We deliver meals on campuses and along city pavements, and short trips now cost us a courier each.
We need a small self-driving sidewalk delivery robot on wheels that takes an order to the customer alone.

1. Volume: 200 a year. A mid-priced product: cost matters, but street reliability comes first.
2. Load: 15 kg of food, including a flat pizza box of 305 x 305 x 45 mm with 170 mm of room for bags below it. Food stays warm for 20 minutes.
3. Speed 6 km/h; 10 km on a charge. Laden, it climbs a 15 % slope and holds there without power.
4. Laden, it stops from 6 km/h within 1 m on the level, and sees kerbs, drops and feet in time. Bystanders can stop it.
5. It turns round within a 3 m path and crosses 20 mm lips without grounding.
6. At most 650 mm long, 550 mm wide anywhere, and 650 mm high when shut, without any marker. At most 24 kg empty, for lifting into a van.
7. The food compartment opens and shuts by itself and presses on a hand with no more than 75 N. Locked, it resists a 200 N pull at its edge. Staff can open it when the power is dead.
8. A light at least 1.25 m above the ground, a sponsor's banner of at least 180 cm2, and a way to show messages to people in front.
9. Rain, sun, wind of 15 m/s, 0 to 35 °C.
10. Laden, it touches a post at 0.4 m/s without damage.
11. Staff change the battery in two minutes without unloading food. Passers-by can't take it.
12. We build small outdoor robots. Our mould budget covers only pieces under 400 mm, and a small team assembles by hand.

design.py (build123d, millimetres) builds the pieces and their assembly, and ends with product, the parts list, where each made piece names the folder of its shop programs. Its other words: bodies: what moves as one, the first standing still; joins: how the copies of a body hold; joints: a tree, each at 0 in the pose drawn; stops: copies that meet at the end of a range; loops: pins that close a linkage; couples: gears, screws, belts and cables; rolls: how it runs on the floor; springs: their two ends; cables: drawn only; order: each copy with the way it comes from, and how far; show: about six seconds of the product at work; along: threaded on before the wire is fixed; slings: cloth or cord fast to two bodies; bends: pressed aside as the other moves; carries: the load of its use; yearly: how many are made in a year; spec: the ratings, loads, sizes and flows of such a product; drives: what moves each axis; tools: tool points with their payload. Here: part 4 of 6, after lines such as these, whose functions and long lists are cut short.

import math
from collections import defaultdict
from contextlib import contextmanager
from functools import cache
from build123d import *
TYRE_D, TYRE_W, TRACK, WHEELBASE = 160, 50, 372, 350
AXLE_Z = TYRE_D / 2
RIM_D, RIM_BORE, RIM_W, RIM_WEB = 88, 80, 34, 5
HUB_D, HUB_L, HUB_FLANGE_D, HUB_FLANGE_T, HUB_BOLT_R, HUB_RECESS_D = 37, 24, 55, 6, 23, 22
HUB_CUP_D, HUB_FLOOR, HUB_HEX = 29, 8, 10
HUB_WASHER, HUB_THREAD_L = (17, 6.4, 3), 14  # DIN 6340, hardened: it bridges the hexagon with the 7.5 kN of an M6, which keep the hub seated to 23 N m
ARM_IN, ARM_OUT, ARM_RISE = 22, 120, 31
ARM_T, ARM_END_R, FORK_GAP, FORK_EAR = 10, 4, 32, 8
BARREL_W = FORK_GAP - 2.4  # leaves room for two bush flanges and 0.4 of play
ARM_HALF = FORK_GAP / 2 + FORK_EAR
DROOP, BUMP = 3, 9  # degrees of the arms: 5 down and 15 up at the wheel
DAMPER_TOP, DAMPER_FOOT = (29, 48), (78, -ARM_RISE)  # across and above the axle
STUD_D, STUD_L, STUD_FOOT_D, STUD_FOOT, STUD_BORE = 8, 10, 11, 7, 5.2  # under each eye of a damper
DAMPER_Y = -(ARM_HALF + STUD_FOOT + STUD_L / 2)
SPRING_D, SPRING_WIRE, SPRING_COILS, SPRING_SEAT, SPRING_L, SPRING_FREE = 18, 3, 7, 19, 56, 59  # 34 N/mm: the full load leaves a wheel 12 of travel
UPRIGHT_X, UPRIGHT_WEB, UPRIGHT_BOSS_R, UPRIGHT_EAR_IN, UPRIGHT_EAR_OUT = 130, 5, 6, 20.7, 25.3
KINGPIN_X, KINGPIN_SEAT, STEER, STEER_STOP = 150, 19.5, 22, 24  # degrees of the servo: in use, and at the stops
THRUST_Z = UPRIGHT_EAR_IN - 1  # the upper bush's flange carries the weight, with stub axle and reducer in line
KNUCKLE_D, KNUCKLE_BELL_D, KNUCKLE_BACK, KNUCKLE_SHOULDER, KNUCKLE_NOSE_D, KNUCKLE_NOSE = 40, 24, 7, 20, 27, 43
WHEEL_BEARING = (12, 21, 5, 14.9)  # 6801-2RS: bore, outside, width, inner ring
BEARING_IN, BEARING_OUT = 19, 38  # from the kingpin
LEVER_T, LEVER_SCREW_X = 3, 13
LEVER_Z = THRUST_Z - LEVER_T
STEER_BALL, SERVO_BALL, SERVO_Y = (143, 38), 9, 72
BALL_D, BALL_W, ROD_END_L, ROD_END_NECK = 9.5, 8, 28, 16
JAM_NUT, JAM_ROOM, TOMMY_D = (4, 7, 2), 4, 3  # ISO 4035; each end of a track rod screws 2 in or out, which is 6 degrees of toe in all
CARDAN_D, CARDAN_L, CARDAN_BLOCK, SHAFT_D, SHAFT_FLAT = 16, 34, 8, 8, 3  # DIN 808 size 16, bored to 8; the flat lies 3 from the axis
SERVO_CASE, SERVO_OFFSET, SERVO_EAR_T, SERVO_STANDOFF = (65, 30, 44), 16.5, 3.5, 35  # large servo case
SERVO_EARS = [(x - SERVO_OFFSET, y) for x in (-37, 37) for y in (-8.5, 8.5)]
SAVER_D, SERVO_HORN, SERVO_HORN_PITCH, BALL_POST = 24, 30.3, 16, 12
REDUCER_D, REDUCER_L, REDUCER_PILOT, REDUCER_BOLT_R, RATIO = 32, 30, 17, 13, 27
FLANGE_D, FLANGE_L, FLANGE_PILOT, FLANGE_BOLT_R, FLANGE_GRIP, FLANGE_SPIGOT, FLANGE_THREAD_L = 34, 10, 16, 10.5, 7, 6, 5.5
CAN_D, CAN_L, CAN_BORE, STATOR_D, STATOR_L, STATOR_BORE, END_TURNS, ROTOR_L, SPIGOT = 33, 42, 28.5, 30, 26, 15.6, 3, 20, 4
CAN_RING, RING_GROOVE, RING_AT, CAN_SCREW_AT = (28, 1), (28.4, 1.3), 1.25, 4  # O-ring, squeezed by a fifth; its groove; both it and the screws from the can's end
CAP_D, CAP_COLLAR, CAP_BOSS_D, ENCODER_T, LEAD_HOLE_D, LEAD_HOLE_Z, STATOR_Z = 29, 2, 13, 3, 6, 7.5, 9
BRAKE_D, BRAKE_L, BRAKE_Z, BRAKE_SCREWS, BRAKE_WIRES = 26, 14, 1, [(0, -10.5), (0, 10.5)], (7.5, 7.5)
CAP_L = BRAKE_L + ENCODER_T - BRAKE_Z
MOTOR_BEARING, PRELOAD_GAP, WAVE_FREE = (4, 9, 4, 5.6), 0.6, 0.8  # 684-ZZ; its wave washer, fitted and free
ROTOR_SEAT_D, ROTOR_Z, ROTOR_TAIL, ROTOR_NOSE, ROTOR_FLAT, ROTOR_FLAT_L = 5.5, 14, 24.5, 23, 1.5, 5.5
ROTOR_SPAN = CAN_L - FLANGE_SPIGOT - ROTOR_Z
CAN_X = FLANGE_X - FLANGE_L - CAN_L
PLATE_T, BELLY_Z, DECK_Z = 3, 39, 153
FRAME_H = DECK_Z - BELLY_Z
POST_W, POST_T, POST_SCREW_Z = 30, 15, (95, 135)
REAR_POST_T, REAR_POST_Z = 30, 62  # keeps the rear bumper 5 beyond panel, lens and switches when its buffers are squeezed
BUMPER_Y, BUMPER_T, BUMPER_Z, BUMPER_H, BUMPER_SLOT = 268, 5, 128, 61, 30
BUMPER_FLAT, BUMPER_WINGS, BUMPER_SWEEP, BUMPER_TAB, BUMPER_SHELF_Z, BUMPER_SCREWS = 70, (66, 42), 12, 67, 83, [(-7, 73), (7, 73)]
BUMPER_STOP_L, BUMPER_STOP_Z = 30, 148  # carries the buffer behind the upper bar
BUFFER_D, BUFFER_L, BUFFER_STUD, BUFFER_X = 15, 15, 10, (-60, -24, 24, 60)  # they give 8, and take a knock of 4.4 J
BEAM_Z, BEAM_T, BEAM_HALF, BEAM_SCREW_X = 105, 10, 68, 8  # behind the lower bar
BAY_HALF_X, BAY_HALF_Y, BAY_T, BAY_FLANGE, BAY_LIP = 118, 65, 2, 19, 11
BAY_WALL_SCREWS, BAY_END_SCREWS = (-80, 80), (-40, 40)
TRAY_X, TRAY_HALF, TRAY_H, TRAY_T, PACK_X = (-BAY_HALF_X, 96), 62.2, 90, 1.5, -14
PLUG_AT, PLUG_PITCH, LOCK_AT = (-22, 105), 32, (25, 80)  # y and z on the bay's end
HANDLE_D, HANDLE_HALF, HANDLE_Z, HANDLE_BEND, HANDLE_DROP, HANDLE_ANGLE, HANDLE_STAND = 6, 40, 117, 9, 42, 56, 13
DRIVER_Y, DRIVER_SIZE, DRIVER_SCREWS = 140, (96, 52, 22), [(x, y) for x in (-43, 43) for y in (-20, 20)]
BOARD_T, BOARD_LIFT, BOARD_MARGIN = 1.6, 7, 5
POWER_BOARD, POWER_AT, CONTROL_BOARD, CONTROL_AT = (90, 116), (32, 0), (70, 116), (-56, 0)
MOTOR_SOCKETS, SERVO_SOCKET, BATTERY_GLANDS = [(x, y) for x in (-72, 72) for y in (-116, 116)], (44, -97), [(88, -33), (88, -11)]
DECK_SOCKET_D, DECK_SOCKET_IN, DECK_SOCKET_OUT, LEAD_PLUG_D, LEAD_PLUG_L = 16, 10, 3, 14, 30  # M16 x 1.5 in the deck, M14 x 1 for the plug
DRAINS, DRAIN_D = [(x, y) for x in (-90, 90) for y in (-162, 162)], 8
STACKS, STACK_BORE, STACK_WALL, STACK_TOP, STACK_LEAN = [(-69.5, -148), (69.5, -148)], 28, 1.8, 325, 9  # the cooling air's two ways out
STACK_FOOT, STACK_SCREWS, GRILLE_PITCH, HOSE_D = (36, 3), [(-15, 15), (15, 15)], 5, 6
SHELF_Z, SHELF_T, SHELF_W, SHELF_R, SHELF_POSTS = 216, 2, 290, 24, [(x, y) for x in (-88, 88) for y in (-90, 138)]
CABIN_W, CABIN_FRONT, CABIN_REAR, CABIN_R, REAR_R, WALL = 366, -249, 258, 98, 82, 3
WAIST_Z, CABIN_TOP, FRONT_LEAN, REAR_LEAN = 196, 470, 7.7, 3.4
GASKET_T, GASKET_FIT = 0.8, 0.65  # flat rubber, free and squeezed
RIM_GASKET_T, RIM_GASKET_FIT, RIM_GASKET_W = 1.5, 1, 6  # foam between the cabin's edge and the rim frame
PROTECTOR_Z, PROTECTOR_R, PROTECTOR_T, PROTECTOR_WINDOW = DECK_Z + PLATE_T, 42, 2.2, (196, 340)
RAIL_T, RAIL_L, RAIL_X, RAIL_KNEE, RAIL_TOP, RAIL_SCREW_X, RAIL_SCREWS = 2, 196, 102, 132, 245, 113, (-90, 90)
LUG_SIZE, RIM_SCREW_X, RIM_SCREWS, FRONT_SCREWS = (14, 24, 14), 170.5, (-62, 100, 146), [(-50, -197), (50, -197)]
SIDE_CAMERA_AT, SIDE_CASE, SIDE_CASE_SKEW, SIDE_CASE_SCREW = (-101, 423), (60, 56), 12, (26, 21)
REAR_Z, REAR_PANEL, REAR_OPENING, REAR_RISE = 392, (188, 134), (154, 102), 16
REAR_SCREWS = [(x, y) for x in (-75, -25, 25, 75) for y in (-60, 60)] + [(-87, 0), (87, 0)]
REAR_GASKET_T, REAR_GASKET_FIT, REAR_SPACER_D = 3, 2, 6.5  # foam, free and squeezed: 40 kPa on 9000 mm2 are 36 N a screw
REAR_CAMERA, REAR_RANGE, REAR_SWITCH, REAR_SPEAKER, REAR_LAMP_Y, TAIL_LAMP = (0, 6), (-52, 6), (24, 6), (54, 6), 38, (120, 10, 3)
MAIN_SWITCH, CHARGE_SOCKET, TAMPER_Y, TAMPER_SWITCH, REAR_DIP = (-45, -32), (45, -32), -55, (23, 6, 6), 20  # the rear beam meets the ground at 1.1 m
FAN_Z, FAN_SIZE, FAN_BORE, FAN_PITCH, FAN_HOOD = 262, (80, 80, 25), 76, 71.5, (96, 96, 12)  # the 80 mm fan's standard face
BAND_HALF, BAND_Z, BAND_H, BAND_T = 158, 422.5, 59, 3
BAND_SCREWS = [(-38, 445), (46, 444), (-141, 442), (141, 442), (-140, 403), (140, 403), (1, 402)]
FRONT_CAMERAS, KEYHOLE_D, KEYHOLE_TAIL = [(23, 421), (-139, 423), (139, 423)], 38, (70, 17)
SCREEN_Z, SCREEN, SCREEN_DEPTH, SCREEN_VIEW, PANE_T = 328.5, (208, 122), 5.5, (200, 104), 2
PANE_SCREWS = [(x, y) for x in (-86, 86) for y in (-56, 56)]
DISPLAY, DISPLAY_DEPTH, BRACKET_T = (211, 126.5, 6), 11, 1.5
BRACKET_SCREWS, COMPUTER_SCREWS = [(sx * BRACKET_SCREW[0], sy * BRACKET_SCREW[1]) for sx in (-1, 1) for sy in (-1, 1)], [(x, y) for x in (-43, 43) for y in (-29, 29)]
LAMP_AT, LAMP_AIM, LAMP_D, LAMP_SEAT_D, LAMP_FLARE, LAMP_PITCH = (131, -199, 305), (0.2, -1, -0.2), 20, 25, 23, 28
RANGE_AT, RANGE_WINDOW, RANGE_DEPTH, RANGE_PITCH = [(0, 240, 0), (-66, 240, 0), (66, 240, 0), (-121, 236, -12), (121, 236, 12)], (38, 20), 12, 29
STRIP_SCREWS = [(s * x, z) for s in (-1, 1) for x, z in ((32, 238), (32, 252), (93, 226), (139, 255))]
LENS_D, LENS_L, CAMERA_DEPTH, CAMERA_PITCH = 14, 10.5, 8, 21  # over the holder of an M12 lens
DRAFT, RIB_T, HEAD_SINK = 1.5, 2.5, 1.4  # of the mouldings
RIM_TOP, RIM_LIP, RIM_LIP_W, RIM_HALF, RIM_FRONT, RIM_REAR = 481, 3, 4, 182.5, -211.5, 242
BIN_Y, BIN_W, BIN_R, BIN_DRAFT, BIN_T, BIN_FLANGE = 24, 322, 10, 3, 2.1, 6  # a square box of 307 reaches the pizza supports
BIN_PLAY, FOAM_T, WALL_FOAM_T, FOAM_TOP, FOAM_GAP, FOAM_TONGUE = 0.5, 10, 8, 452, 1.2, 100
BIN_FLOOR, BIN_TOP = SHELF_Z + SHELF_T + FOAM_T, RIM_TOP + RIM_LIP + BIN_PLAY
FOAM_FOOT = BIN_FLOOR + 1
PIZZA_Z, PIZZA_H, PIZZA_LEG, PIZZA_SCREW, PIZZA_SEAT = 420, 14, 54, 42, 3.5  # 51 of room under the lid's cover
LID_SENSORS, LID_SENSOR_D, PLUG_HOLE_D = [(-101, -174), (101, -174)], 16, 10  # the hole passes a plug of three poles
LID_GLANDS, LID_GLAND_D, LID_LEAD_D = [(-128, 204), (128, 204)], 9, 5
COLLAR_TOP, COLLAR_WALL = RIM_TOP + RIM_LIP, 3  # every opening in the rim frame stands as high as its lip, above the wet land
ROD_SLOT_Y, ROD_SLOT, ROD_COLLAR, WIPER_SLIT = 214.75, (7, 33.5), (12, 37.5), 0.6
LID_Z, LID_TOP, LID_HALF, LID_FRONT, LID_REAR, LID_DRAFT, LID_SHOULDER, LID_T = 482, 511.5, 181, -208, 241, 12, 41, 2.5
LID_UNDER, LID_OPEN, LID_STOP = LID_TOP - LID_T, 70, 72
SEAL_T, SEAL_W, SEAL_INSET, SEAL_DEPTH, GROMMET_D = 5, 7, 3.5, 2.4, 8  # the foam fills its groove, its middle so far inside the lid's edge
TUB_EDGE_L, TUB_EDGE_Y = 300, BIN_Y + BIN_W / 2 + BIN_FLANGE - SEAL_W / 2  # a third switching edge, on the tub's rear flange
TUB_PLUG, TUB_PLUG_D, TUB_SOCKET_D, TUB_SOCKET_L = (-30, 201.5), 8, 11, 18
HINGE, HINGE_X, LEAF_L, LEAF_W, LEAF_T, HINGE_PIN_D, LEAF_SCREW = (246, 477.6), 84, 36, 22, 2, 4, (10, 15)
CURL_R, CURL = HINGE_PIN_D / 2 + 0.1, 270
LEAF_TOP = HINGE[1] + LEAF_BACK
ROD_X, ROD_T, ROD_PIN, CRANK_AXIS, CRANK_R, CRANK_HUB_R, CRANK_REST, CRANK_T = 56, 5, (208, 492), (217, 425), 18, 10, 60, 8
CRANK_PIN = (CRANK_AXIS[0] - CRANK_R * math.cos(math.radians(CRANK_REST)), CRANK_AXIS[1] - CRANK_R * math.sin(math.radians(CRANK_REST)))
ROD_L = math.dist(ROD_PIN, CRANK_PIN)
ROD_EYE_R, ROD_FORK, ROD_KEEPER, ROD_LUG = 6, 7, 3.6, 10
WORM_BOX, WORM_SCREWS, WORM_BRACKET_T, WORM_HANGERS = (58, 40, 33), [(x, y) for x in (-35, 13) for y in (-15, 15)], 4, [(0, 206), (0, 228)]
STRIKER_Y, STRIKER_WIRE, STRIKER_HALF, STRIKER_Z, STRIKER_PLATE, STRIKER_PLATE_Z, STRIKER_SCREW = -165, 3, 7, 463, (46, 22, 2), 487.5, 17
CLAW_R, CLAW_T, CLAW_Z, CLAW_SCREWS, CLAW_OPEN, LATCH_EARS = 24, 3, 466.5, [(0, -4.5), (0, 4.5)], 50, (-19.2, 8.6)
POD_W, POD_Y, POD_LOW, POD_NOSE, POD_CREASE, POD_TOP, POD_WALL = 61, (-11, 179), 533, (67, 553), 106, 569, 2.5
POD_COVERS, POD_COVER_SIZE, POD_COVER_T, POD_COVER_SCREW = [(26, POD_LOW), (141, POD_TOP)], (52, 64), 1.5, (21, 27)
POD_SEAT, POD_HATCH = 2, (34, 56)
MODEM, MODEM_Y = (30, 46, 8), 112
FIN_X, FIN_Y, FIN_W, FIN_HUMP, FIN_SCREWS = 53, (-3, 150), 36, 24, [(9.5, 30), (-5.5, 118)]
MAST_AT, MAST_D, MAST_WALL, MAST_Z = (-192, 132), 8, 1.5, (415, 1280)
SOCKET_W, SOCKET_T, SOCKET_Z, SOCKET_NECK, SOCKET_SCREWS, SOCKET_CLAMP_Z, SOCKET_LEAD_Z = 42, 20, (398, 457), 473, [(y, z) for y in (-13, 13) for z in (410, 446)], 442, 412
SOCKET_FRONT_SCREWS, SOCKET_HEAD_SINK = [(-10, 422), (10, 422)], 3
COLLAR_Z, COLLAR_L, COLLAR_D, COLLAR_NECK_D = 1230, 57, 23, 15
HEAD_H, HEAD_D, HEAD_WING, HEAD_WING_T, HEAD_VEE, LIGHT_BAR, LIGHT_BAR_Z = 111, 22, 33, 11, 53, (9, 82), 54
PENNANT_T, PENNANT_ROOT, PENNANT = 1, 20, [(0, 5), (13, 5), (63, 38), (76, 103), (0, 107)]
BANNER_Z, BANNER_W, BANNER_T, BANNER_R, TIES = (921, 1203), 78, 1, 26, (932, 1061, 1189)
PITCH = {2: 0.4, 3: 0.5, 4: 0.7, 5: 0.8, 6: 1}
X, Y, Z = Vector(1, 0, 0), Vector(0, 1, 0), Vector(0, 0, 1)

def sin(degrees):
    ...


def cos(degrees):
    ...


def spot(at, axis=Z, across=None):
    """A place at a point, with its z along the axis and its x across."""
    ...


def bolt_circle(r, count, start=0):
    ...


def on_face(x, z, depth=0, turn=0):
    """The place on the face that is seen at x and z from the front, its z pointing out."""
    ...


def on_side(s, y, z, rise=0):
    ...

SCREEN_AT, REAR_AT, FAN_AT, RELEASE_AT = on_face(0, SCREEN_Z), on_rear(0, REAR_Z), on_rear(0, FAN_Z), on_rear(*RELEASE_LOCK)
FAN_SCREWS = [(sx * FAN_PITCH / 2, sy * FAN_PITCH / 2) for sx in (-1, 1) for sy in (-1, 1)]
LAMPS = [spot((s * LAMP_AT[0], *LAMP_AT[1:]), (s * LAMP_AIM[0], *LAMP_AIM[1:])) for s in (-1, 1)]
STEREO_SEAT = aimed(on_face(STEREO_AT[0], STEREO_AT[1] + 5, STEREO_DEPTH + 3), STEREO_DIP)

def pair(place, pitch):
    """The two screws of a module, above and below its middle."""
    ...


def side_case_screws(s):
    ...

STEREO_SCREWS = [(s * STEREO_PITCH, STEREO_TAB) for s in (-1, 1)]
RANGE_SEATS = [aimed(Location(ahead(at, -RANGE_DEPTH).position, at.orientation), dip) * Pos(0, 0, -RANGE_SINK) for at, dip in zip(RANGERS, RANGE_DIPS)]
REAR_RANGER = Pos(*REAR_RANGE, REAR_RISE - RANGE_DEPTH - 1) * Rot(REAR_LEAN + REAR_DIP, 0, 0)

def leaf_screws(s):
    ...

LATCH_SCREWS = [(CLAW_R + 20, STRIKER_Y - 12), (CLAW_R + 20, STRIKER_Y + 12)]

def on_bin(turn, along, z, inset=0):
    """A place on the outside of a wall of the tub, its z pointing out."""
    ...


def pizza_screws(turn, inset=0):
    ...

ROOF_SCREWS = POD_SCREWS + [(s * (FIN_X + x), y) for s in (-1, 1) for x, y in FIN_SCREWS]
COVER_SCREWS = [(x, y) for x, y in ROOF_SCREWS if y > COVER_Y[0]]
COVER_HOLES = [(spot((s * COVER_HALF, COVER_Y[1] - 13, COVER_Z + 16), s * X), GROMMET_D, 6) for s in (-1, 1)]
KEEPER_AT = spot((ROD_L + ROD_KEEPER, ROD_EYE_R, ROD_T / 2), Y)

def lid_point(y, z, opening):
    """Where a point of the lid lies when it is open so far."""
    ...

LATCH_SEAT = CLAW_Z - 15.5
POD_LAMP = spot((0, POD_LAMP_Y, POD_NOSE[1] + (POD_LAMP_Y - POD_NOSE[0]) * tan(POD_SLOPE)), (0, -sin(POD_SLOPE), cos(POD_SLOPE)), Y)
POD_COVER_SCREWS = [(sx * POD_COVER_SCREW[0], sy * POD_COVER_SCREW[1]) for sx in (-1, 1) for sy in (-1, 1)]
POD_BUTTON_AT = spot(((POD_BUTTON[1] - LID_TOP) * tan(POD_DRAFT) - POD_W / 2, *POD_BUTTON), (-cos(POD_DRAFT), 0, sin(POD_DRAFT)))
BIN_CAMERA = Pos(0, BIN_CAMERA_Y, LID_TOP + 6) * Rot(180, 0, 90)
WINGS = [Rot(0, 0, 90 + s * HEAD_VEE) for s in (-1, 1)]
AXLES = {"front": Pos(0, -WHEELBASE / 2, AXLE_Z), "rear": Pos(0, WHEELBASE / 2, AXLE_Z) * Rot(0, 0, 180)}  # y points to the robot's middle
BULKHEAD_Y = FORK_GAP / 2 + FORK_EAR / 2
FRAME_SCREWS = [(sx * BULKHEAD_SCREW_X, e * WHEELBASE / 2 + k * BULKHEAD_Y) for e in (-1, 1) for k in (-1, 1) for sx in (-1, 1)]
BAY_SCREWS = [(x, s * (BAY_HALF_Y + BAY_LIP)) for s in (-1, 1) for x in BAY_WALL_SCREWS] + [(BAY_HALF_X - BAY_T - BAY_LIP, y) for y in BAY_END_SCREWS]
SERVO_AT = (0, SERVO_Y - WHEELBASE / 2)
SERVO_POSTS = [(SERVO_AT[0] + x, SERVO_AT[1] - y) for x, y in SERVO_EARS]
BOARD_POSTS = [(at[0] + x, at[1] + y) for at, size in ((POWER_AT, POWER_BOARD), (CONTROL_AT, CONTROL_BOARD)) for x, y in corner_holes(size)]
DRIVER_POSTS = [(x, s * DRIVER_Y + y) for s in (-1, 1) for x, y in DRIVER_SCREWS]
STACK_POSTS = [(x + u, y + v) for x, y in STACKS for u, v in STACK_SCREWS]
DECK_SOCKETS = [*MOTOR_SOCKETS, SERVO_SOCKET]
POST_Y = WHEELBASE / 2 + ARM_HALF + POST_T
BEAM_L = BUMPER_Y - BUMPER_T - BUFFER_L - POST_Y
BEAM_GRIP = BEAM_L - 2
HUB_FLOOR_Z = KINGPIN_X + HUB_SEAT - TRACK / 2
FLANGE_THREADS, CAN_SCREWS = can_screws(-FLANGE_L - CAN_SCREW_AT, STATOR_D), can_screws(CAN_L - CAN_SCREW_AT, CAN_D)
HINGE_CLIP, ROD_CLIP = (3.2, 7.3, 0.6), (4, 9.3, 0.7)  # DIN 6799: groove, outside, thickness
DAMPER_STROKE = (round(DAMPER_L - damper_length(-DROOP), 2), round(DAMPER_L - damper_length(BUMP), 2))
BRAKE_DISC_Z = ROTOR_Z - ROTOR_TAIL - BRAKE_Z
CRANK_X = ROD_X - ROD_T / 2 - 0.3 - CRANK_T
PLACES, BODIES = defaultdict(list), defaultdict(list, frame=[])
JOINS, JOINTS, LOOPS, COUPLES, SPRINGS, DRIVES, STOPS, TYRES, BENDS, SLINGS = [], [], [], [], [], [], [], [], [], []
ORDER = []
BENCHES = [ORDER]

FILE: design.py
SCREWS = {"ISO4762": "Cap screw", "ISO7380": "Button screw", "ISO10642": "Countersunk screw", "ISO4026": "Set screw", "TAPPING": "Tapping screw"}
STANDARD = {}
TURNED = Rot(180, 0, 0)


def numbers(vector):
    return [round(v, 4) + 0.0 for v in Vector(vector)]


def point(place, *at):
    return numbers((place * Pos(*at)).position if at else place.position)


def way(place, direction=Z):
    return numbers((place * Pos(direction)).position - place.position)


def copy_of(name, place=Location(), body="frame"):
    PLACES[name].append(place)
    BODIES[body].append(f"{name}-{len(PLACES[name])}")
    return BODIES[body][-1]


def step(copies, come=None, travel=30, **words):
    BENCHES[-1].append({"put": list(copies), **({"from": numbers(come), "travel": travel} if come is not None else {}), **words})
    return copies


def by_way_of(*moves):
    """The last step takes these moves, from its place outward."""
    BENCHES[-1][-1] = {"put": BENCHES[-1][-1]["put"], "path": [list(move) for move in moves]}


def fit(name, place=Location(), body="frame", come=Z, travel=30, **joins):
    """One copy, which comes from a direction of its own; joins name how it is fixed to others, as glue=copy."""
    copy = copy_of(name, place, body)
    step([copy], way(place, come) if BENCHES[-1] else None, travel)
    JOINS.extend([copy, other, how] for how, other in joins.items())
    return copy


def fit_all(name, places, body="frame", come=Z, travel=30, **joins):
    """Copies that come from the same side go in in one step."""
    sides = defaultdict(list)
    for place in places:
        sides[tuple(way(place, come))].append(copy_of(name, place, body))
    for side, copies in sides.items():
        step(copies, side, travel)
        JOINS.extend([copy, other, how] for copy in copies for how, other in joins.items())


def screw(kind, d, length, places, body="frame"):
    """Machine screws that have no lock nut carry a nylon locking patch; they are listed by their plain sizes"""
    size = f"{d}x{length}" if kind == "TAPPING" else f"M{d}x{length}"
    STANDARD[f"{SCREWS[kind]} {size}"] = {"bought": f"{kind} {size}", "finish": "blackened steel"}
    fit_all(f"{SCREWS[kind]} {size}", places, body, Z, length + 2)


@contextmanager
def group(name, come, travel):
    """What is built aside and goes in as one."""
    BENCHES.append([])
    yield
    ORDER.append({"group": name, "steps": BENCHES.pop()})
    step([f"@{name}"], come, travel)


def joint(name, kind, on, at, axis, moves=None, **words):
    JOINTS.append({"name": name, "type": kind, "on": on, "moves": moves or name, "at": numbers(at), "axis": numbers(axis), **words})


def bearing(name, place, inner, outer, seat, come):
    rings = [copy_of(f"{name} outer ring", place, outer), copy_of(f"{name} inner ring", place, inner)]
    step(rings, way(place, come), 30)
    JOINS.append([rings[0], seat, "press"])
    return rings[1]


def bushes(axle, x, z, body, seat):
    fit_all("Bush", [axle * spot((x, k * BARREL_W / 2, z), k * Y) for k in (-1, 1)], body, Z, 6, press=seat)


def flat(points, z, axis=Z):
    return [spot((x, y, z), axis) for x, y in points]


def fit_wheel_motor(at, corner, output):
    """The motor is built aside and slides over the O-ring of the reducer's flange; three screws free it again, with its rotor and bearings.
    With the reducer's lip seal, the potted lead and the encoder, this closes one dry room round gears, windings, bearings and brake."""
    upright, rotor, can_at = f"{corner} upright", f"{corner} rotor", at * Pos(0, 0, CAN_X - UPRIGHT_X)
    along, outward, inward = lambda z: can_at * Pos(0, 0, z), way(at), way(at, -Z)
    shaft_up = Rot(0, 0, 0 if way(at, X)[2] > 0 else 180)
    case, carrier, sun = step([copy_of("Reducer case", at, upright), copy_of("Reducer carrier", at * shaft_up, output), copy_of("Reducer sun", at * Pos(0, 0, 2 - REDUCER_L), rotor)])
    flange_at = at * Pos(0, 0, -REDUCER_L)
    fit("Motor flange", flange_at, upright, -Z, glue=case)  # on flange sealant
    screw("ISO4762", 3, 12, [flange_at * p for p in flat(bolt_circle(FLANGE_BOLT_R, 3), -FLANGE_GRIP, -Z)], upright)
    fit("Can O-ring", flange_at * Pos(0, 0, -FLANGE_L - RING_AT), upright, -Z, 10)
    with group(f"{corner} motor", inward, 40):
        can = fit("Motor can", can_at, upright)
        stator, magnets = step([copy_of("Stator", along(STATOR_Z), upright), copy_of("Rotor", can_at, rotor)], outward, 40)
        JOINS.append([stator, can, "glue"])
        shaft = fit("Rotor shaft", along(ROTOR_Z), rotor, Z, 55, glue=magnets)
        for z, come in ((SPIGOT, inward), (ROTOR_Z + ROTOR_SPAN, outward)):
            _, inner = step([copy_of("Motor bearing outer ring", along(z), upright), copy_of("Motor bearing inner ring", along(z), rotor)], come, 25)
            JOINS.append([inner, shaft, "press"])
        fit("Wave washer", along(SPIGOT - WAVE_FREE), upright, -Z, 20)
        cap = fit("Motor cap", can_at, upright, -Z, 20, press=can)
        step([copy_of("Brake body", along(BRAKE_Z), upright), copy_of("Brake disc", along(BRAKE_Z + BRAKE_DISC_Z), rotor)], inward, 20)
        fit("Encoder magnet", along(ROTOR_Z - ROTOR_TAIL - 2), rotor, -Z, 10, glue=shaft)
        fit("Encoder", along(-CAP_L), upright, -Z, 10, glue=cap)  # bedded in sealant
        screw("ISO4762", 2, 20, [can_at * p for p in flat(BRAKE_SCREWS, -CAP_L, -Z)], upright)
    fit_all("Can screw", [can_at * p for p in CAN_SCREWS], upright, Z, 8)
    joint(rotor, "hinge", upright, at.position, X)
    COUPLES.append({"follows": rotor, "drive": output, "ratio": RATIO, "between": [sun, carrier], "unit": True})
    # The brake gives 1.6 N m at the wheel; the laden robot needs 1.0 on a slope of 15 %, and stops from 6 km/h in 0.6 m
    DRIVES.append({"joint": f"{corner} wheel", "by": [stator, magnets], "rated": 1.5, "peak": 5, "speed": 1380, "brake": True})
    return carrier


def fit_hub_carrier(at, corner, knuckle):
    wheel, width = f"{corner} wheel", WHEEL_BEARING[2]
    with group(f"{corner} hub carrier", way(at), 40):
        housing = fit("Knuckle", at, knuckle)
        inner = bearing("Wheel bearing", at * Pos(0, 0, BEARING_IN), wheel, knuckle, housing, -Z)
        axle = fit("Stub axle", at, wheel, -Z, 62, press=inner)
        fit("Bearing spacer", at * Pos(0, 0, BEARING_IN + width), wheel)
        JOINS.append([bearing("Wheel bearing", at * Pos(0, 0, BEARING_OUT), wheel, knuckle, housing, Z), axle, "press"])


def fit_corner(end, s):
    axle, corner = AXLES[end], corner_name(end, s)
    lower, upper, upright, wheel = (f"{corner} {link}" for link in ("lower arm", "upper arm", "upright", "wheel"))
    steered = end == "front"
    knuckle, output, cross = (f"{corner} knuckle", f"{corner} drive", f"{corner} cardan block") if steered else (upright, wheel, wheel)
    side = Rot(0, 0 if s > 0 else 180, 0)
    pivots, out = way(axle, -s * Y), way(axle, s * X)
    kingpin = axle * spot((s * KINGPIN_X, 0, 0), s * X, Z)

    for body, z in ((lower, -ARM_RISE), (upper, ARM_RISE)):
        with group(body, out, 30):
            arm = fit("Arm", axle * Pos(s * ARM_IN, 0, z) * side, body)
            bushes(axle, s * ARM_IN, z, body, arm)
        fit("Pivot screw", axle * spot((s * ARM_IN, s * FORK_GAP / 2, z), -s * Y), "frame", Z, 50)
    with group(f"{corner} drive unit", out, 110):
        carrier = fit_wheel_motor(axle * spot((s * UPRIGHT_X, 0, 0), s * X, -s * Z), corner, output)
        fork = fit("Upright", axle * Pos(s * UPRIGHT_X, 0, 0) * side, upright, X)
        screw("ISO10642", 3, 10, [kingpin * Pos(x, y, UPRIGHT_X + UPRIGHT_WEB - KINGPIN_X) for x, y in bolt_circle(REDUCER_BOLT_R, 4, 45)], upright)
        for k in (-1, 1):
            bushes(axle, s * ARM_OUT, k * ARM_RISE, upright, fork)
            fit("Bush", kingpin * spot((k * UPRIGHT_EAR_IN, 0, 0), -k * X), upright, Z, 6, press=fork)
        # At the rear the cardan joint only takes up the toe plate's play, so that no bending reaches the reducer
        yokes = step([copy_of("Cardan input yoke", kingpin * TURNED, output), copy_of("Cardan block", kingpin, cross), copy_of("Cardan output yoke", kingpin, wheel)], out)
        boot = fit("Cardan boot", kingpin, wheel, Z, 35, crimp=yokes[2])
        fit_hub_carrier(kingpin, corner, knuckle)
        lever = fit("Steering arm" if steered else "Toe plate", axle * Pos(s * KINGPIN_X, 0, LEVER_Z + (s < 0) * LEVER_T) * side, knuckle, X, 45)
        fit_all("Kingpin", [kingpin * spot((-KINGPIN_SEAT, 0, 0), -X), kingpin * spot((THRUST_Z, 0, 0), X)], knuckle, Z, 16)
        screw("ISO7380", 4, 8, [kingpin * spot((THRUST_Z, 0, LEVER_SCREW_X), X)], knuckle)
    for body, z in ((lower, -ARM_RISE), (upper, ARM_RISE)):
        fit("Pivot screw", axle * spot((s * ARM_OUT, FORK_GAP / 2, z), -Y), body, Z, 50)

    foot, top = (Vector(s * x, DAMPER_Y, z) for x, z in (DAMPER_FOOT, DAMPER_TOP))
    strut, barrel, rod = axle * spot(foot, top - foot, X), f"{corner} damper", f"{corner} damper rod"
    seats = [(axle * spot((p.X, -ARM_HALF, p.Z), -Y), body) for p, body in ((foot, lower), (top, "frame"))]
    for seat, body in seats:
        fit("Damper stud", seat, body)
    seat = strut * Pos(0, 0, SPRING_SEAT)
    damper = step([copy_of("Damper body", strut, barrel), copy_of("Damper rod", strut, rod), copy_of("Spring", seat, barrel), copy_of("Bump rubber", seat * Pos(0, 0, 2), rod)], way(axle, -Y), 20)
    BENDS.append([damper[3], damper[0]])
    for seat, body in seats:
        screw("ISO7380", 5, 25, [seat * Pos(0, 0, STUD_FOOT + STUD_L)], body)

    joint(lower, "hinge", "frame", point(axle, s * ARM_IN, 0, -ARM_RISE), pivots, range=[-DROOP, BUMP], holds_by="load")
    joint(upper, "hinge", "frame", point(axle, s * ARM_IN, 0, ARM_RISE), pivots)
    joint(upright, "hinge", lower, point(axle, s * ARM_OUT, 0, -ARM_RISE), pivots)
    joint(barrel, "hinge", "frame", point(axle, top), pivots)
    joint(rod, "slide", barrel, strut.position, way(strut), range=list(DAMPER_STROKE))
    LOOPS.append({"between": [upper, upright], "at": point(axle, s * ARM_OUT, 0, ARM_RISE), "axis": pivots})
    LOOPS.append({"between": [rod, lower], "at": point(strut), "axis": pivots})
    STOPS.extend({"joint": lower, "at": angle, "between": damper[:2]} for angle in (-DROOP, BUMP))
    SPRINGS.append({"copy": damper[2], "from": [rod, point(strut, 0, 0, SPRING_SEAT)], "to": [barrel, point(strut, 0, 0, SPRING_SEAT + SPRING_L)]})
    if steered:
        joint(knuckle, "hinge", upright, kingpin.position, Z)
        STOPS.extend({"joint": "steering", "at": k * STEER_STOP, "between": [lever, fork]} for k in (-1, 1))
        BENDS.extend([boot, part] for part in (carrier, *yokes[:2]))  # its inner cuff stays with the input side
        joint(output, "hinge", upright, kingpin.position, X)
        joint(cross, "hinge", output, kingpin.position, Z)
        LOOPS.append({"between": [cross, wheel], "at": point(kingpin, 0, CARDAN_BLOCK - 2, 0), "axis": numbers(Y)})
    joint(wheel, "hinge", knuckle, point(axle, s * TRACK / 2, 0, 0), X)


def corner_name(end, s):
    return f"{end} {'left' if (s > 0) == (end == 'front') else 'right'}"


def fit_wheel(end, s):
    wheel, at = f"{corner_name(end, s)} wheel", AXLES[end] * spot((s * TRACK / 2, 0, 0), s * X, Z)
    fit("Hub shim", at * Pos(0, 0, KINGPIN_X + KNUCKLE_NOSE - TRACK / 2), wheel)
    with group(wheel, way(at), 60):
        rim = fit("Rim", at, wheel)
        tyre = fit("Tyre", at * Rot(0, 0 if way(at)[0] > 0 else 180, 0), wheel, Z, 50, press=rim)
        fit_all("Tyre ring", [at * spot((0, 0, k * RIM_W / 2), k * Z) for k in (-1, 1)], wheel, Z, 15, press=rim)
        fit("Hub", at, wheel, -Z, 45)
        screw("ISO4762", 4, 10, [at * p for p in flat(bolt_circle(HUB_BOLT_R, 3), RIM_WEB)], wheel)
    fit("Hub washer", at * Pos(0, 0, HUB_FLOOR_Z + HUB_FLOOR), wheel)
    screw("ISO7380", 6, 16, [at * Pos(0, 0, HUB_FLOOR_Z + HUB_FLOOR + HUB_WASHER[2])], wheel)
    TYRES.append([wheel, tyre])


def bolt_ball(ball, body, post=0):
    """A rod end's ball, on top of its lever."""
    screw("ISO7380", 4, 30 if post else 16, [ball * Pos(0, 0, BALL_W / 2)], body)
    fit("Lock nut M4", ball * Pos(0, 0, -BALL_W / 2 - post - LEVER_T) * TURNED, body, Z, 8)


def fit_steering():
    axle, lever_top = AXLES["front"], THRUST_Z - BALL_POST
    servo_at = Pos(*SERVO_AT, AXLE_Z + lever_top + SERVO_HORN) * TURNED
    fit_all("Servo standoff", flat(SERVO_POSTS, servo_at.position.Z), come=-Z)
    screw("ISO10642", 4, 12, flat(SERVO_POSTS, DECK_Z + PLATE_T))
    servo = step([copy_of("Steering servo", servo_at), copy_of("Steering servo horn", servo_at, "steering")], -Z, 60)
    screw("ISO7380", 4, 12, [servo_at * Pos(x, y, SERVO_EAR_T) for x, y in SERVO_EARS])
    outer = []
    with group("steering linkage", -Z, 0):
        fit("Servo lever", axle * Pos(0, SERVO_Y, lever_top - LEVER_T), "steering")
        for s in (-1, 1):
            rod, knuckle = f"{corner_name('front', s)} track rod", f"{corner_name('front', s)} knuckle"
            ball = lambda x: axle * Pos(s * x, STEER_BALL[1], THRUST_Z + BALL_W / 2)
            inner = ball(SERVO_BALL) * Rot(0, 0, 90 - 90 * s)
            fit("Ball post", inner * Pos(0, 0, -BALL_W / 2 - BALL_POST), "steering")
            step([copy_of("Rod end", inner, rod), copy_of("Rod end ball", inner, "steering")], Z, 10)
            bolt_ball(inner, "steering", BALL_POST)
            jam = spot((ROD_END_NECK + JAM_ROOM - JAM_NUT[2], 0, 0), X)
            fit("Jam nut", inner * jam, rod, Z, 12)
            fit("Track rod", ball((SERVO_BALL + STEER_BALL[0]) / 2) * spot((0, 0, 0), s * X), rod, Z, 15)
            end = ball(STEER_BALL[0]) * Rot(0, 0, 90 + 90 * s)
            with group(f"{rod} end", s * X, 15):
                step([copy_of("Left-hand rod end", end, rod), copy_of("Left-hand rod end ball", end, knuckle)])
                fit("Left-hand jam nut", end * jam, rod, Z, 12)
            outer.append((end, knuckle))
            joint(rod, "ball", "steering", inner.position, X)
            LOOPS.append({"between": [rod, knuckle], "at": point(end), "type": "ball"})
    by_way_of((0, 14.5, 0), (0, 0, -82))
    screw("ISO4762", 4, 10, [axle * spot((k * SERVO_HORN_PITCH / 2, SERVO_Y, lever_top - LEVER_T), -Z) for k in (-1, 1)], "steering")
    for place, knuckle in outer:
        bolt_ball(place, knuckle)
    joint("steering", "hinge", "frame", servo_at.position, Z, range=[-STEER_STOP, STEER_STOP])
    # One wheel's peak drive asks 2 N m, steering on held wheels 5.2, a kerb with three wheels pushing 6; the saver gives way at 8.
    # The drivers roll the front wheels round the kingpins as they steer
    DRIVES.append({"joint": "steering", "by": servo, "rated": 5, "peak": 8, "speed": 250})


def fit_battery():
    door_at = spot((-BAY_HALF_X, 0, BELLY_Z + FRAME_H / 2), -X, -Y)
    face = spot((-BAY_HALF_X - BAY_T, 0, HANDLE_Z), -X, -Y)
    legs = [face * Pos(s * HANDLE_HALF, 0) for s in (-1, 1)]
    with group("battery drawer", -X, 260):
        fit("Battery handle", face, "battery")
        fit_all("Handle foot", legs, "battery", -Z, 20)
        fit("Battery door", door_at, "battery", -Z, 20)
        tray = fit("Battery tray", Pos(0, 0, BELLY_Z), "battery", X, 20)
        fit_all("Handle nut", [leg * Pos(0, 0, -BAY_T - TRAY_T) * TURNED for leg in legs], "battery", Z, 10)
        fit("Drawer post", spot((TRAY_X[1], *LOCK_AT), X), "battery")  # the drawer's stop, and the lock bolt's thread
        screw("ISO7380", 5, 10, [spot((TRAY_X[1] - TRAY_T, *LOCK_AT), -X)], "battery")
        socket = spot((TRAY_X[1], *PLUG_AT), X, Y)
        fit("Battery socket", socket, "battery")  # the pack's contacts are live, so they are the shrouded ones
        screw("ISO7380", 3, 6, [socket * Pos(k * PLUG_PITCH / 2, 0, -TRAY_T) * TURNED for k in (-1, 1)], "battery")
        fit("Battery pack", Pos(PACK_X, 0, BELLY_Z + TRAY_T), "battery", Z, 100, glue=tray)
    lock = spot((BAY_HALF_X, *LOCK_AT), X)
    fit("Lock bolt", lock, "battery lock", Z, 12)
    joint("battery", "slide", "frame", door_at.position, -X, range=[0, 260], comes_out=True, after={"battery lock": 3960})
    joint("battery lock", "screw", "battery", lock.position, X, pitch=PITCH[5], range=[0, 3960], comes_out=True)


def fit_bay():
    middle = BELLY_Z + FRAME_H / 2
    walls = [("Bay wall", spot((0, s * (BAY_HALF_Y - BAY_T), middle), s * Y), BAY_WALL_SCREWS) for s in (-1, 1)]
    for k, (name, at, holes) in enumerate([*walls, ("Bay end", spot((BAY_HALF_X, 0, middle), -X, -Y), BAY_END_SCREWS)]):
        with group(f"bay side {k + 1}", -Z, 120):
            wall = fit(name, at)
            fit_all("Clinch nut M4", [at * spot((x, s * (FRAME_H / 2 - BAY_T), BAY_T + BAY_LIP), -s * Y) for s in (-1, 1) for x in holes], travel=5, press=wall)
            if name == "Bay end":
                plug = spot((BAY_HALF_X - BAY_T, *PLUG_AT), -X, Y)
                fit("Battery plug", plug)
                screw("ISO7380", 3, 6, [plug * Pos(s * PLUG_PITCH / 2, 0, -BAY_T) * TURNED for s in (-1, 1)])
    screw("ISO10642", 4, 8, flat(BAY_SCREWS, DECK_Z + PLATE_T))


def fit_bumper(end):
    face = AXLES[end] * Pos(0, -ARM_HALF - (POST_T if end == "front" else REAR_POST_T), -AXLE_Z)
    out = lambda x, reach, z: face * spot((x, -reach, z), -Y)
    fit("Bumper beam", face * Pos(0, 0, BEAM_Z), come=-Y)
    screw("ISO4762", 4, 40, [out(s * BEAM_SCREW_X, BEAM_GRIP, BEAM_Z) for s in (-1, 1)])
    fit("Bumper stop", out(0, 0, BUMPER_STOP_Z))
    fit_all("Buffer", [out(x, BEAM_L, BEAM_Z) for x in BUFFER_X] + [out(0, BUMPER_STOP_L, BUMPER_STOP_Z)], travel=12)
    fit(f"{end.title()} bumper", face * spot((0, POST_Y - BUMPER_Y, BUMPER_Z), Y, -X), come=-Z, travel=60)
    screw("ISO7380", 4, 12, [out(x, BUMPER_T, z) for x, z in BUMPER_SCREWS])


def fit_chassis():
    """Built on the deck; the battery bay follows the arms, whose pivot screws face it, and the belly plate closes it."""
    top, belly = DECK_Z + PLATE_T, BELLY_Z - PLATE_T
    deck = fit("Deck", Pos(0, 0, DECK_Z))
    fit_all("Clinch nut M5", flat([(s * RAIL_SCREW_X, y) for s in (-1, 1) for y in RAIL_SCREWS], DECK_Z, -Z), travel=5, press=deck)
    fit_all("Clinch standoff", flat(BOARD_POSTS, DECK_Z), come=-Z, travel=12, press=deck)
    fit_all("Cable gland", flat(BATTERY_GLANDS, top), travel=10)
    fit_all("Gland nut", flat(BATTERY_GLANDS, DECK_Z, -Z), travel=8)
    fit_all("Deck socket", flat(DECK_SOCKETS, DECK_Z, -Z), travel=12)
    fit_all("Socket nut", flat(DECK_SOCKETS, top), travel=8)
    fit_all("Drain valve", flat(DRAINS, top), travel=12, snap=deck)
    fit_all("Shelf standoff", flat(SHELF_POSTS, top))
    screw("ISO7380", 4, 10, flat(SHELF_POSTS, DECK_Z, -Z))
    for (end, axle), post in zip(AXLES.items(), ("Bumper post", "Rear post")):
        with group(f"{end} bulkhead", -Z, 120):
            fit("Bulkhead", axle * spot((0, -BULKHEAD_Y, 0), -Y, X))
            fit(post, axle * Pos(0, -ARM_HALF, BELLY_Z - AXLE_Z), come=-Y)
            screw("ISO4762", 5, 16, [axle * spot((0, -FORK_GAP / 2, z - AXLE_Z), Y) for z in POST_SCREW_Z])
        fit("Bulkhead", axle * spot((0, BULKHEAD_Y, 0), Y, -X), come=-Y, travel=120)
    screw("ISO10642", 4, 12, flat(FRAME_SCREWS, top))
    for end in AXLES:
        for s in (1, -1):
            fit_corner(end, s)
    fit_steering()
    fit_all("Lead plug", flat(DECK_SOCKETS, DECK_Z - DECK_SOCKET_OUT, -Z), travel=12)
    fit_bay()
    for end in AXLES:
        fit_bumper(end)
    fit("Belly plate", Pos(0, 0, belly), come=-Z, travel=40)
    screw("ISO10642", 4, 8, flat(BAY_SCREWS, belly, -Z))
    screw("ISO10642", 4, 12, flat(FRAME_SCREWS, belly, -Z))
    for end in AXLES:
        for s in (1, -1):
            fit_wheel(end, s)
    fit_all("Motor driver", [Pos(0, s * DRIVER_Y, top) for s in (-1, 1)])
    screw("ISO4762", 3, 6, flat(DRIVER_POSTS, top + 3))
    fit("Power board", Pos(*POWER_AT, top + BOARD_LIFT))
    fit("Control board", Pos(*CONTROL_AT, top + BOARD_LIFT))
    screw("ISO7380", 3, 6, flat(BOARD_POSTS, top + BOARD_LIFT + BOARD_T))


def fit_module(name, seat, pitch, housing, body="frame"):
    """A camera, rangefinder or lamp with a sealed front, screwed on from behind; a bead of sealant closes its opening."""
    fit(name, seat, body, -Z, 14, glue=housing)
    screw("TAPPING", 2.2, 6.5, [p * TURNED for p in pair(seat * Pos(0, 0, -2), pitch)], body)


def fit_face():
    bezel = fit("Face bezel")
    fit("Screen protector", SCREEN_AT * Pos(0, 0, -SCREEN_DEPTH), glue=bezel)  # on sealing tape all round
    screw("TAPPING", 2.2, 6.5, [SCREEN_AT * Pos(x, y, PANE_T - SCREEN_DEPTH) for x, y in PANE_SCREWS])
    fit("Camera band", come=-Y, travel=40)
    screw("TAPPING", 2.2, 6.5, [on_face(x, z, HEAD_SINK - BAND_T) for x, z in BAND_SCREWS])
    for x, z in FRONT_CAMERAS:
        fit_module("Camera", on_face(x, z, CAMERA_DEPTH), CAMERA_PITCH, bezel)
    for at in RANGE_SEATS:
        fit_module("Rangefinder", at, RANGE_PITCH, bezel)
    for at in LAMPS:
        fit_module("Lamp", at * Pos(0, 0, -6), LAMP_PITCH, bezel)
    fit("Stereo camera", STEREO_SEAT, come=-Z, glue=bezel)
    screw("TAPPING", 2.2, 6.5, [STEREO_SEAT * Pos(x, y, -2) * TURNED for x, y in STEREO_SCREWS])
    back = SCREEN_AT * Pos(0, 0, -DISPLAY_DEPTH - DISPLAY[2])
    fit("Display", back, come=-Z, glue=bezel)
    with group("computer", way(back, -Z), 30):
        bracket = fit("Display bracket", back * TURNED)
        fit_all("Clinch standoff", [back * TURNED * Pos(x, y) for x, y in COMPUTER_SCREWS], come=-Z, travel=12, press=bracket)
        fit("Computer", COMPUTER_AT)
        screw("ISO7380", 3, 6, [COMPUTER_AT * Pos(x, y, BOARD_T) for x, y in COMPUTER_SCREWS])
    screw("TAPPING", 2.9, 9.5, [back * TURNED * Pos(x, y, BRACKET_T) for x, y in BRACKET_SCREWS])
    fit("Sensor strip", come=-Y, travel=60, glue=bezel)  # sealant round its edge
    screw("TAPPING", 2.2, 6.5, [on_face(x, z, HEAD_SINK) for x, z in STRIP_SCREWS])
    for x, y in FRONT_SCREWS:
        lug = fit("Front lug", Pos(x, y, CABIN_TOP), come=Y, travel=10, glue=bezel)
        fit("Insert", Pos(x, y, CABIN_TOP), travel=6, press=lug)
    return bezel


COMPUTER_AT = SCREEN_AT * Pos(0, 0, -DISPLAY_DEPTH - DISPLAY[2] - 10) * TURNED

REAR_SEAT = REAR_AT * Pos(0, 0, REAR_GASKET_FIT)
TAMPER_AT = REAR_AT * Pos(0, TAMPER_Y, -WALL) * TURNED
REAR_TOP = REAR_SEAT * Pos(0, 0, REAR_RISE)


def fit_cabin():
    """Sealant fills the seam to the protector, and beds the air stacks, the camera cases, the fan's hood and the mast's socket."""
    floor = PROTECTOR_Z + PROTECTOR_T
    protector = fit("Protector", travel=100)
    fit_all("Air stack", flat(STACKS, PROTECTOR_Z))
    screw("ISO4762", 3, 6, flat(STACK_POSTS, PROTECTOR_Z + STACK_FOOT[1]))
    with group("cabin", Z, 100):
        shell = fit("Cabin shell", glue=protector)
        for s, hand in ((1, "Left"), (-1, "Right")):
            turn = Rot(0, 0, 90 - 90 * s)
            fit("Cabin rail", Pos(0, 0, floor) * turn, come=-X, glue=shell)
            for y in RIM_SCREWS:
                lug = fit("Rim lug", Pos(s * (CABIN_W / 2 - WALL), y, CABIN_TOP) * turn, come=-X, glue=shell)
                fit("Insert", Pos(s * RIM_SCREW_X, y, CABIN_TOP), travel=6, press=lug)
            at = on_side(s, *SIDE_CAMERA_AT)
            fit_all("Wall insert", side_case_screws(s), travel=6, press=shell)
            case = fit(f"{hand} camera case", at, glue=shell)
            screw("ISO7380", 3, 6, [p * Pos(0, 0, WALL - 1.5) for p in side_case_screws(s)])
            fit_module("Camera", at * Pos(0, 0, -WALL), CAMERA_PITCH, case)
            by_way_of((-10 * s, 0, 0), (0, 0, 80))
        fit_all("Wall insert", [REAR_AT * Pos(x, y) for x, y in REAR_SCREWS], travel=6, press=shell)
        fit("Tamper switch", TAMPER_AT, glue=shell)
        fit("Fan hood", FAN_AT, glue=shell)
        fan = FAN_AT * Pos(0, 0, -WALL) * TURNED
        fit("Fan", fan)
        screw("ISO4762", 4, 35, [fan * Pos(x, y, FAN_SIZE[2]) for x, y in FAN_SCREWS])
        fit("Release lock", RELEASE_AT, travel=35)
        fit("Release lock nut", RELEASE_AT * Pos(0, 0, -WALL) * TURNED)
        fit_all("Wall insert", [on_side(-1, MAST_AT[1] + y, z) for y, z in SOCKET_FRONT_SCREWS], travel=6, press=shell)
        socket = fit("Mast socket", Pos(*MAST_AT), come=-X, glue=shell)
        screw("ISO7380", 3, 20, [on_side(-1, MAST_AT[1] + y, z, SOCKET_T - SOCKET_HEAD_SINK) for y, z in SOCKET_FRONT_SCREWS])
        fit("Insert", on_side(-1, MAST_AT[1], SOCKET_CLAMP_Z, SOCKET_T), travel=6, press=socket)
        screw("TAPPING", 4.2, 13, [on_side(-1, MAST_AT[1] + y, z, -WALL) * TURNED for y, z in SOCKET_SCREWS])
        with group("face", (0, sin(FRONT_LEAN), cos(FRONT_LEAN)), 280):
            JOINS.append([fit_face(), shell, "glue"])
    screw("ISO4762", 5, 10, flat([(s * RAIL_SCREW_X, y) for s in (-1, 1) for y in RAIL_SCREWS], floor + RAIL_T))


def fit_bin():
    """Shelf and tub go in through the rim frame, and come out the same way."""
    at = Pos(0, BIN_Y)
    with group("shelf", Z, 280):
        shelf = fit("Bin shelf", at * Pos(0, 0, SHELF_Z))
        bed = fit("Floor insulation", at * Pos(0, 0, SHELF_Z + SHELF_T), glue=shelf)
    screw("ISO7380", 4, 8, flat(SHELF_POSTS, SHELF_Z + SHELF_T))
    with group("bin", Z, 280):
        tub = fit("Tub", at, rests=bed)
        fit("Tub edge", Pos(0, TUB_EDGE_Y, BIN_TOP + BIN_T), glue=tub)
        for turn in range(0, 360, 90):
            fit("Pizza support", at * Rot(0, 0, turn), come=Vector(-1, -1, 0).normalized())
            screw("ISO7380", 3, 8, [at * p * TURNED for p in pizza_screws(turn, BIN_T + PIZZA_SEAT)])
            fit_all("Nut", [at * p for p in pizza_screws(turn)], travel=8)


WORM_AT = spot((0, *CRANK_AXIS), X, Z)
LATCH_AT = Pos(CLAW_R, STRIKER_Y, LATCH_SEAT)
LATCH_SERVO_AT = LATCH_AT * Rot(0, 0, 90)


def fit_rim():
    crank_at = spot((0, *CRANK_AXIS), X, (0, -cos(CRANK_REST), -sin(CRANK_REST)))
    fit("Rim gasket", Pos(0, 0, CABIN_TOP - RIM_GASKET_FIT))
    with group("rim", Z, 260):
        rim = fit("Rim frame")
        with group("lid drive", -Z, 30):
            motor = step([copy_of("Worm motor", WORM_AT), copy_of("Worm motor shaft", crank_at, "lid crank")])
            side = WORM_AT * Pos(0, 0, WORM_BOX[2] / 2)
            fit("Lid motor bracket", side, travel=50)
            screw("ISO7380", 4, 10, [side * Pos(x, y, WORM_BRACKET_T) for x, y in WORM_SCREWS])
            for s in (-1, 1):
                at = crank_at * Pos(0, 0, s * (CRANK_X + CRANK_T / 2) - CRANK_T / 2)
                fit("Lid crank", at, "lid crank", s * Z, 12)
                fit("Crank pin", spot((s * (CRANK_X + CRANK_T), *CRANK_PIN), s * X), "lid crank", Z, 12)
                screw("ISO4026", 4, 6, [at * spot((-SHAFT_FLAT - 6, 0, CRANK_T / 2), -X)], "lid crank")
        screw("ISO10642", 4, 16, flat(WORM_HANGERS, RIM_TOP))
        with group("latch", -Z, 30):
            bracket = fit("Latch bracket", LATCH_AT)
            fit_all("Insert", flat(LATCH_SCREWS, CABIN_TOP), travel=6, press=bracket)
            servo = step([copy_of("Latch servo", LATCH_SERVO_AT), copy_of("Latch servo horn", LATCH_AT * Rot(0, 0, CLAW_OPEN), "latch")], Z, 40)
            screw("TAPPING", 2.2, 9.5, [LATCH_SERVO_AT * Pos(x, 0, 2.5) for x in LATCH_EARS])
            claw = Pos(CLAW_R, STRIKER_Y, CLAW_Z) * Rot(0, 0, CLAW_OPEN)
            fit("Latch claw", claw, "latch", Z, 10)
            fit_all("Horn screw", [claw * Pos(x, y, CLAW_T) for x, y in CLAW_SCREWS], "latch", Z, 8)
        screw("ISO10642", 3, 16, flat(LATCH_SCREWS, RIM_TOP))
        for s in (-1, 1):
            fit("Hinge leaf", Pos(s * HINGE_X, *HINGE))
            screw("ISO7380", 3, 12, flat(leaf_screws(s), HINGE[1] - CURL_R))
            fit_all("Lock nut M3", flat(leaf_screws(s), CABIN_TOP, -Z), travel=8)
        fit_all("Lid sensor", flat(LID_SENSORS, RIM_TOP - 4), glue=rim)
        fit_all("Wall insulation", [Pos(0, BIN_Y) * on_bin(turn, 0, FOAM_FOOT, -FOAM_GAP) for turn in range(0, 360, 90)], come=-Y, travel=5, glue=rim)
    screw("ISO10642", 3, 16, flat([(s * RIM_SCREW_X, y) for s in (-1, 1) for y in RIM_SCREWS] + FRONT_SCREWS, RIM_TOP))
    fit("Lid seal", Pos(0, 0, RIM_TOP - SEAL_DEPTH), glue=rim)
    fit("Rear seal", Pos(0, LID_REAR - SEAL_INSET, RIM_TOP - SEAL_DEPTH), glue=rim)
    for s, hand in ((-1, "Right"), (1, "Left")):
        fit(f"{hand} pinch strip", Pos(0, 0, RIM_TOP - SEAL_DEPTH), glue=rim)
        BENDS.append([fit("Rod wiper", Pos(s * ROD_X, ROD_SLOT_Y, COLLAR_TOP), glue=rim), f"Lid rod-{1 + (s > 0)}"])
    fit_all("Lead grommet", flat(LID_GLANDS, COLLAR_TOP), travel=10, glue=rim)
    fit("Tub socket", Pos(*TUB_PLUG, COLLAR_TOP), glue=rim)
    joint("latch", "hinge", "frame", LATCH_AT.position, Z, range=[-CLAW_OPEN, 0])
    joint("lid crank", "hinge", "frame", WORM_AT.position, -X, range=[0, crank_angle(LID_OPEN)])
    DRIVES.append({"joint": "latch", "by": servo, "rated": 0.09, "peak": 0.18, "speed": 600})
    # Lifting takes 0.9 N m and the clutch slips at 1.5: with the lid's weight, 19 N on a finger at the front edge and 55 N at 150 from the hinge,
    # where the controller reverses once the crank's encoder stands still. Nearer the hinge a finger lies on a pinch strip or on the tub's switching edge, which reverses the lid
    DRIVES.append({"joint": "lid crank", "by": motor, "rated": 1.5, "peak": 1.5, "speed": 36, "brake": True})
    return rim


def crank_angle(opening):
    """How far the crank turns to open the lid so far."""
    pin = lid_point(*ROD_PIN, opening) - Vector(*CRANK_AXIS)
    spread = math.acos((pin.length**2 + CRANK_R**2 - ROD_L**2) / (2 * pin.length * CRANK_R))
    return round(180 + CRANK_REST - math.degrees(math.atan2(pin.Y, pin.X) + spread), 1)


def fit_pod(lid):
    """Pod, fins and pod lamp are bedded in sealant; the two covers open for service."""
    pod = fit("Pod", body="lid", glue=lid)
    fit_module("Lamp", POD_LAMP * Pos(0, 0, -6), LAMP_PITCH, pod, "lid")
    fit("Camera", BIN_CAMERA, "lid")
    screw("TAPPING", 2.2, 6.5, pair(BIN_CAMERA, CAMERA_PITCH), "lid")
    fit("Push button", POD_BUTTON_AT, "lid")
    fit("Push button nut", POD_BUTTON_AT * Pos(0, 0, -POD_WALL) * TURNED, "lid", Z, 15)
    for (y, z), radio in zip(POD_COVERS, (None, "Positioning receiver")):
        fit("Pod gasket", Pos(0, y, z - POD_SEAT), "lid")
        under = Pos(0, y, z - POD_SEAT + GASKET_FIT)
        with group(f"pod cover {y}", Z, 20):
            cover = fit("Pod cover", under, "lid")
            if radio:
                fit(radio, under * Pos(0, -4) * TURNED, "lid", glue=cover)
        screw("TAPPING", 2.2, 6.5, [under * Pos(x, dy, POD_COVER_T) for x, dy in POD_COVER_SCREWS], "lid")


def fit_lid(rim):
    rods = {s: spot((s * ROD_X - ROD_T / 2, *ROD_PIN), X, Vector(0, *CRANK_PIN) - Vector(0, *ROD_PIN)) for s in (-1, 1)}
    with group("lid", Z, 100):
        lid = fit("Lid", body="lid")
        with group("hinge bracket", -Z, 40):
            bracket = fit("Lid bracket", body="lid")
            JOINS.append([bracket, lid, "glue"])
            for s, rod in ((-1, "right lid rod"), (1, "left lid rod")):
                fit_all("Insert", flat(leaf_screws(s), LEAF_TOP, -Z), "lid", travel=6, press=bracket)
                fit("Hinge leaf", Pos(s * HINGE_X, *HINGE) * Rot(0, 180, 0), "lid")
                screw("ISO7380", 3, 6, flat(leaf_screws(s), HINGE[1] + CURL_R, -Z), "lid")
                fit("Lid rod", rods[s], rod, X)
                head = spot((s * (ROD_X + ROD_LUG), *ROD_PIN), s * X, -s * Y)
                fit("Rod pin", head, "lid", Z, 25)
                fit("Rod clip", head * Pos(0, 0, -2 * ROD_LUG - 0.175 - ROD_CLIP[2]), "lid", Y, 12)
                joint(rod, "hinge", "lid crank", (s * ROD_X, *CRANK_PIN), X)
                LOOPS.append({"between": [rod, "lid"], "at": [s * ROD_X, *ROD_PIN], "axis": numbers(X)})
        fit("Striker block", Pos(0, STRIKER_Y), "lid", -Z, glue=lid)
        with group("striker", -Z, 30):
            plate = fit("Striker plate", Pos(0, STRIKER_Y, STRIKER_PLATE_Z), "lid")
            fit("Striker", Pos(0, STRIKER_Y, STRIKER_Z), "lid", -Z, 10, weld=plate)
        screw("TAPPING", 2.9, 9.5, flat([(s * STRIKER_SCREW, STRIKER_Y) for s in (-1, 1)], STRIKER_PLATE_Z, -Z), "lid")
        fit("Modem", Pos(0, MODEM_Y, LID_TOP), "lid", glue=lid)
        with group("pod", Z, 30):
            fit_pod(lid)
        for s, hand in ((1, "Left"), (-1, "Right")):
            fit("Antenna", Pos(s * FIN_X, sum(FIN_Y) / 2, LID_TOP), "lid", glue=lid)
            fit(f"{hand} fin", Pos(s * FIN_X, 0, LID_TOP), "lid", travel=45, glue=lid)
        with group("lid cover", -Z, 30):
            cover = fit("Lid cover", body="lid")
            fit_all("Grommet", [at * Pos(0, 0, -0.65) for at, _, _ in COVER_HOLES], "lid", travel=6, snap=cover)
        screw("TAPPING", 2.9, 13, flat(COVER_SCREWS, LID_UNDER - 3, -Z), "lid")
        screw("TAPPING", 2.9, 9.5, flat([p for p in ROOF_SCREWS if p not in COVER_SCREWS], LID_UNDER, -Z), "lid")
    for s, hand in ((-1, "right"), (1, "left")):
        head = spot((s * (HINGE_X + LEAF_L / 2), *HINGE), s * X)
        fit("Hinge pin", head, travel=45)
        fit("Hinge clip", head * Pos(0, 0, -LEAF_L - 0.175 - HINGE_CLIP[2]) * Rot(0, 0, 180 * (s > 0)), come=Y, travel=10)
        screw("ISO4762", 2, 12, [rods[s] * KEEPER_AT], f"{hand} lid rod")  # straight in through the service opening
        stay, = step([copy_of(f"{hand.title()} lid stay")], in_place="threaded")
        JOINS.extend([stay, other, "tie"] for other in (rim, bracket))
        SLINGS.append([stay, "frame", "lid"])
    joint("lid", "hinge", "frame", (0, *HINGE), -X)


def fit_rear_panel():
    """Nothing behind it opens the latch. Its screws take a security key, and the computer raises the alarm when its magnet leaves the tamper switch."""
    fit("Rear gasket", REAR_AT)
    with group("rear panel", way(REAR_AT), 30):
        panel = fit("Rear panel", REAR_SEAT)
        fit_module("Camera", REAR_TOP * Pos(*REAR_CAMERA, -CAMERA_DEPTH), CAMERA_PITCH, panel)
        fit_module("Rangefinder", REAR_SEAT * REAR_RANGER, RANGE_PITCH, panel)
        fit("Tamper magnet", REAR_SEAT * spot((0, 1.5 - REAR_OPENING[1] / 2, 4), Y), travel=10, glue=panel)  # parallel to the reed
        fit("Tail lamp", REAR_TOP * Pos(0, REAR_LAMP_Y, -1), glue=panel)
        fit("Service switch", REAR_TOP * Pos(*REAR_SWITCH))
        fit("Service switch nut", REAR_TOP * Pos(*REAR_SWITCH, -2.5) * TURNED * Rot(0, 0, 30))
        for name, at in (("Main switch", MAIN_SWITCH), ("Charge socket", CHARGE_SOCKET)):
            fit(name, REAR_TOP * Pos(*at))
            fit("Panel nut", REAR_TOP * Pos(*at, -2.5) * TURNED)
        fit("Speaker", REAR_TOP * Pos(*REAR_SPEAKER, -2.5) * TURNED, glue=panel)
    fit_all("Security screw", [REAR_SEAT * Pos(x, y, WALL) for x, y in REAR_SCREWS], travel=10)


def fit_mast():
    foot = Pos(*MAST_AT)
    with group("mast", Z, 70):
        mast = fit("Mast", foot * Pos(0, 0, MAST_Z[0]))
        collar = fit("Mast collar", foot * Pos(0, 0, COLLAR_Z), travel=60, glue=mast)
        at = foot * Pos(0, 0, COLLAR_Z + COLLAR_L)
        head = fit("Lamp head", at, glue=collar)
        fit("Light bar", at * spot((0, -2, LIGHT_BAR_Z), -Y), glue=head)
        fit("Beacon", at * Pos(0, 0, HEAD_H - 1.5), glue=head)
        fit_all("Pennant", [at * wing * spot((PENNANT_ROOT, PENNANT_T / 2, 0), -Y, X) for wing in WINGS], come=X, glue=head)
        banner = fit("Banner", foot * spot((0, BANNER_T / 2, BANNER_Z[0]), -Y, X), come=X)
        ties = step([copy_of("Cable tie", foot * Pos(0, 0, z)) for z in TIES], in_place="tied")
        JOINS.extend([tie, other, "tie"] for tie in ties for other in (mast, banner))
    screw("ISO4026", 3, 8, [foot * spot((-MAST_D / 2 - 8, 0, SOCKET_CLAMP_Z), -X)])


fit_chassis()
fit_cabin()
RIM_FRAME = fit_rim()
fit_bin()
fit_lid(RIM_FRAME)
fit_rear_panel()
fit_mast()
fit_battery()


def copies(name, piece):
    return [place * piece for place in PLACES[name]]
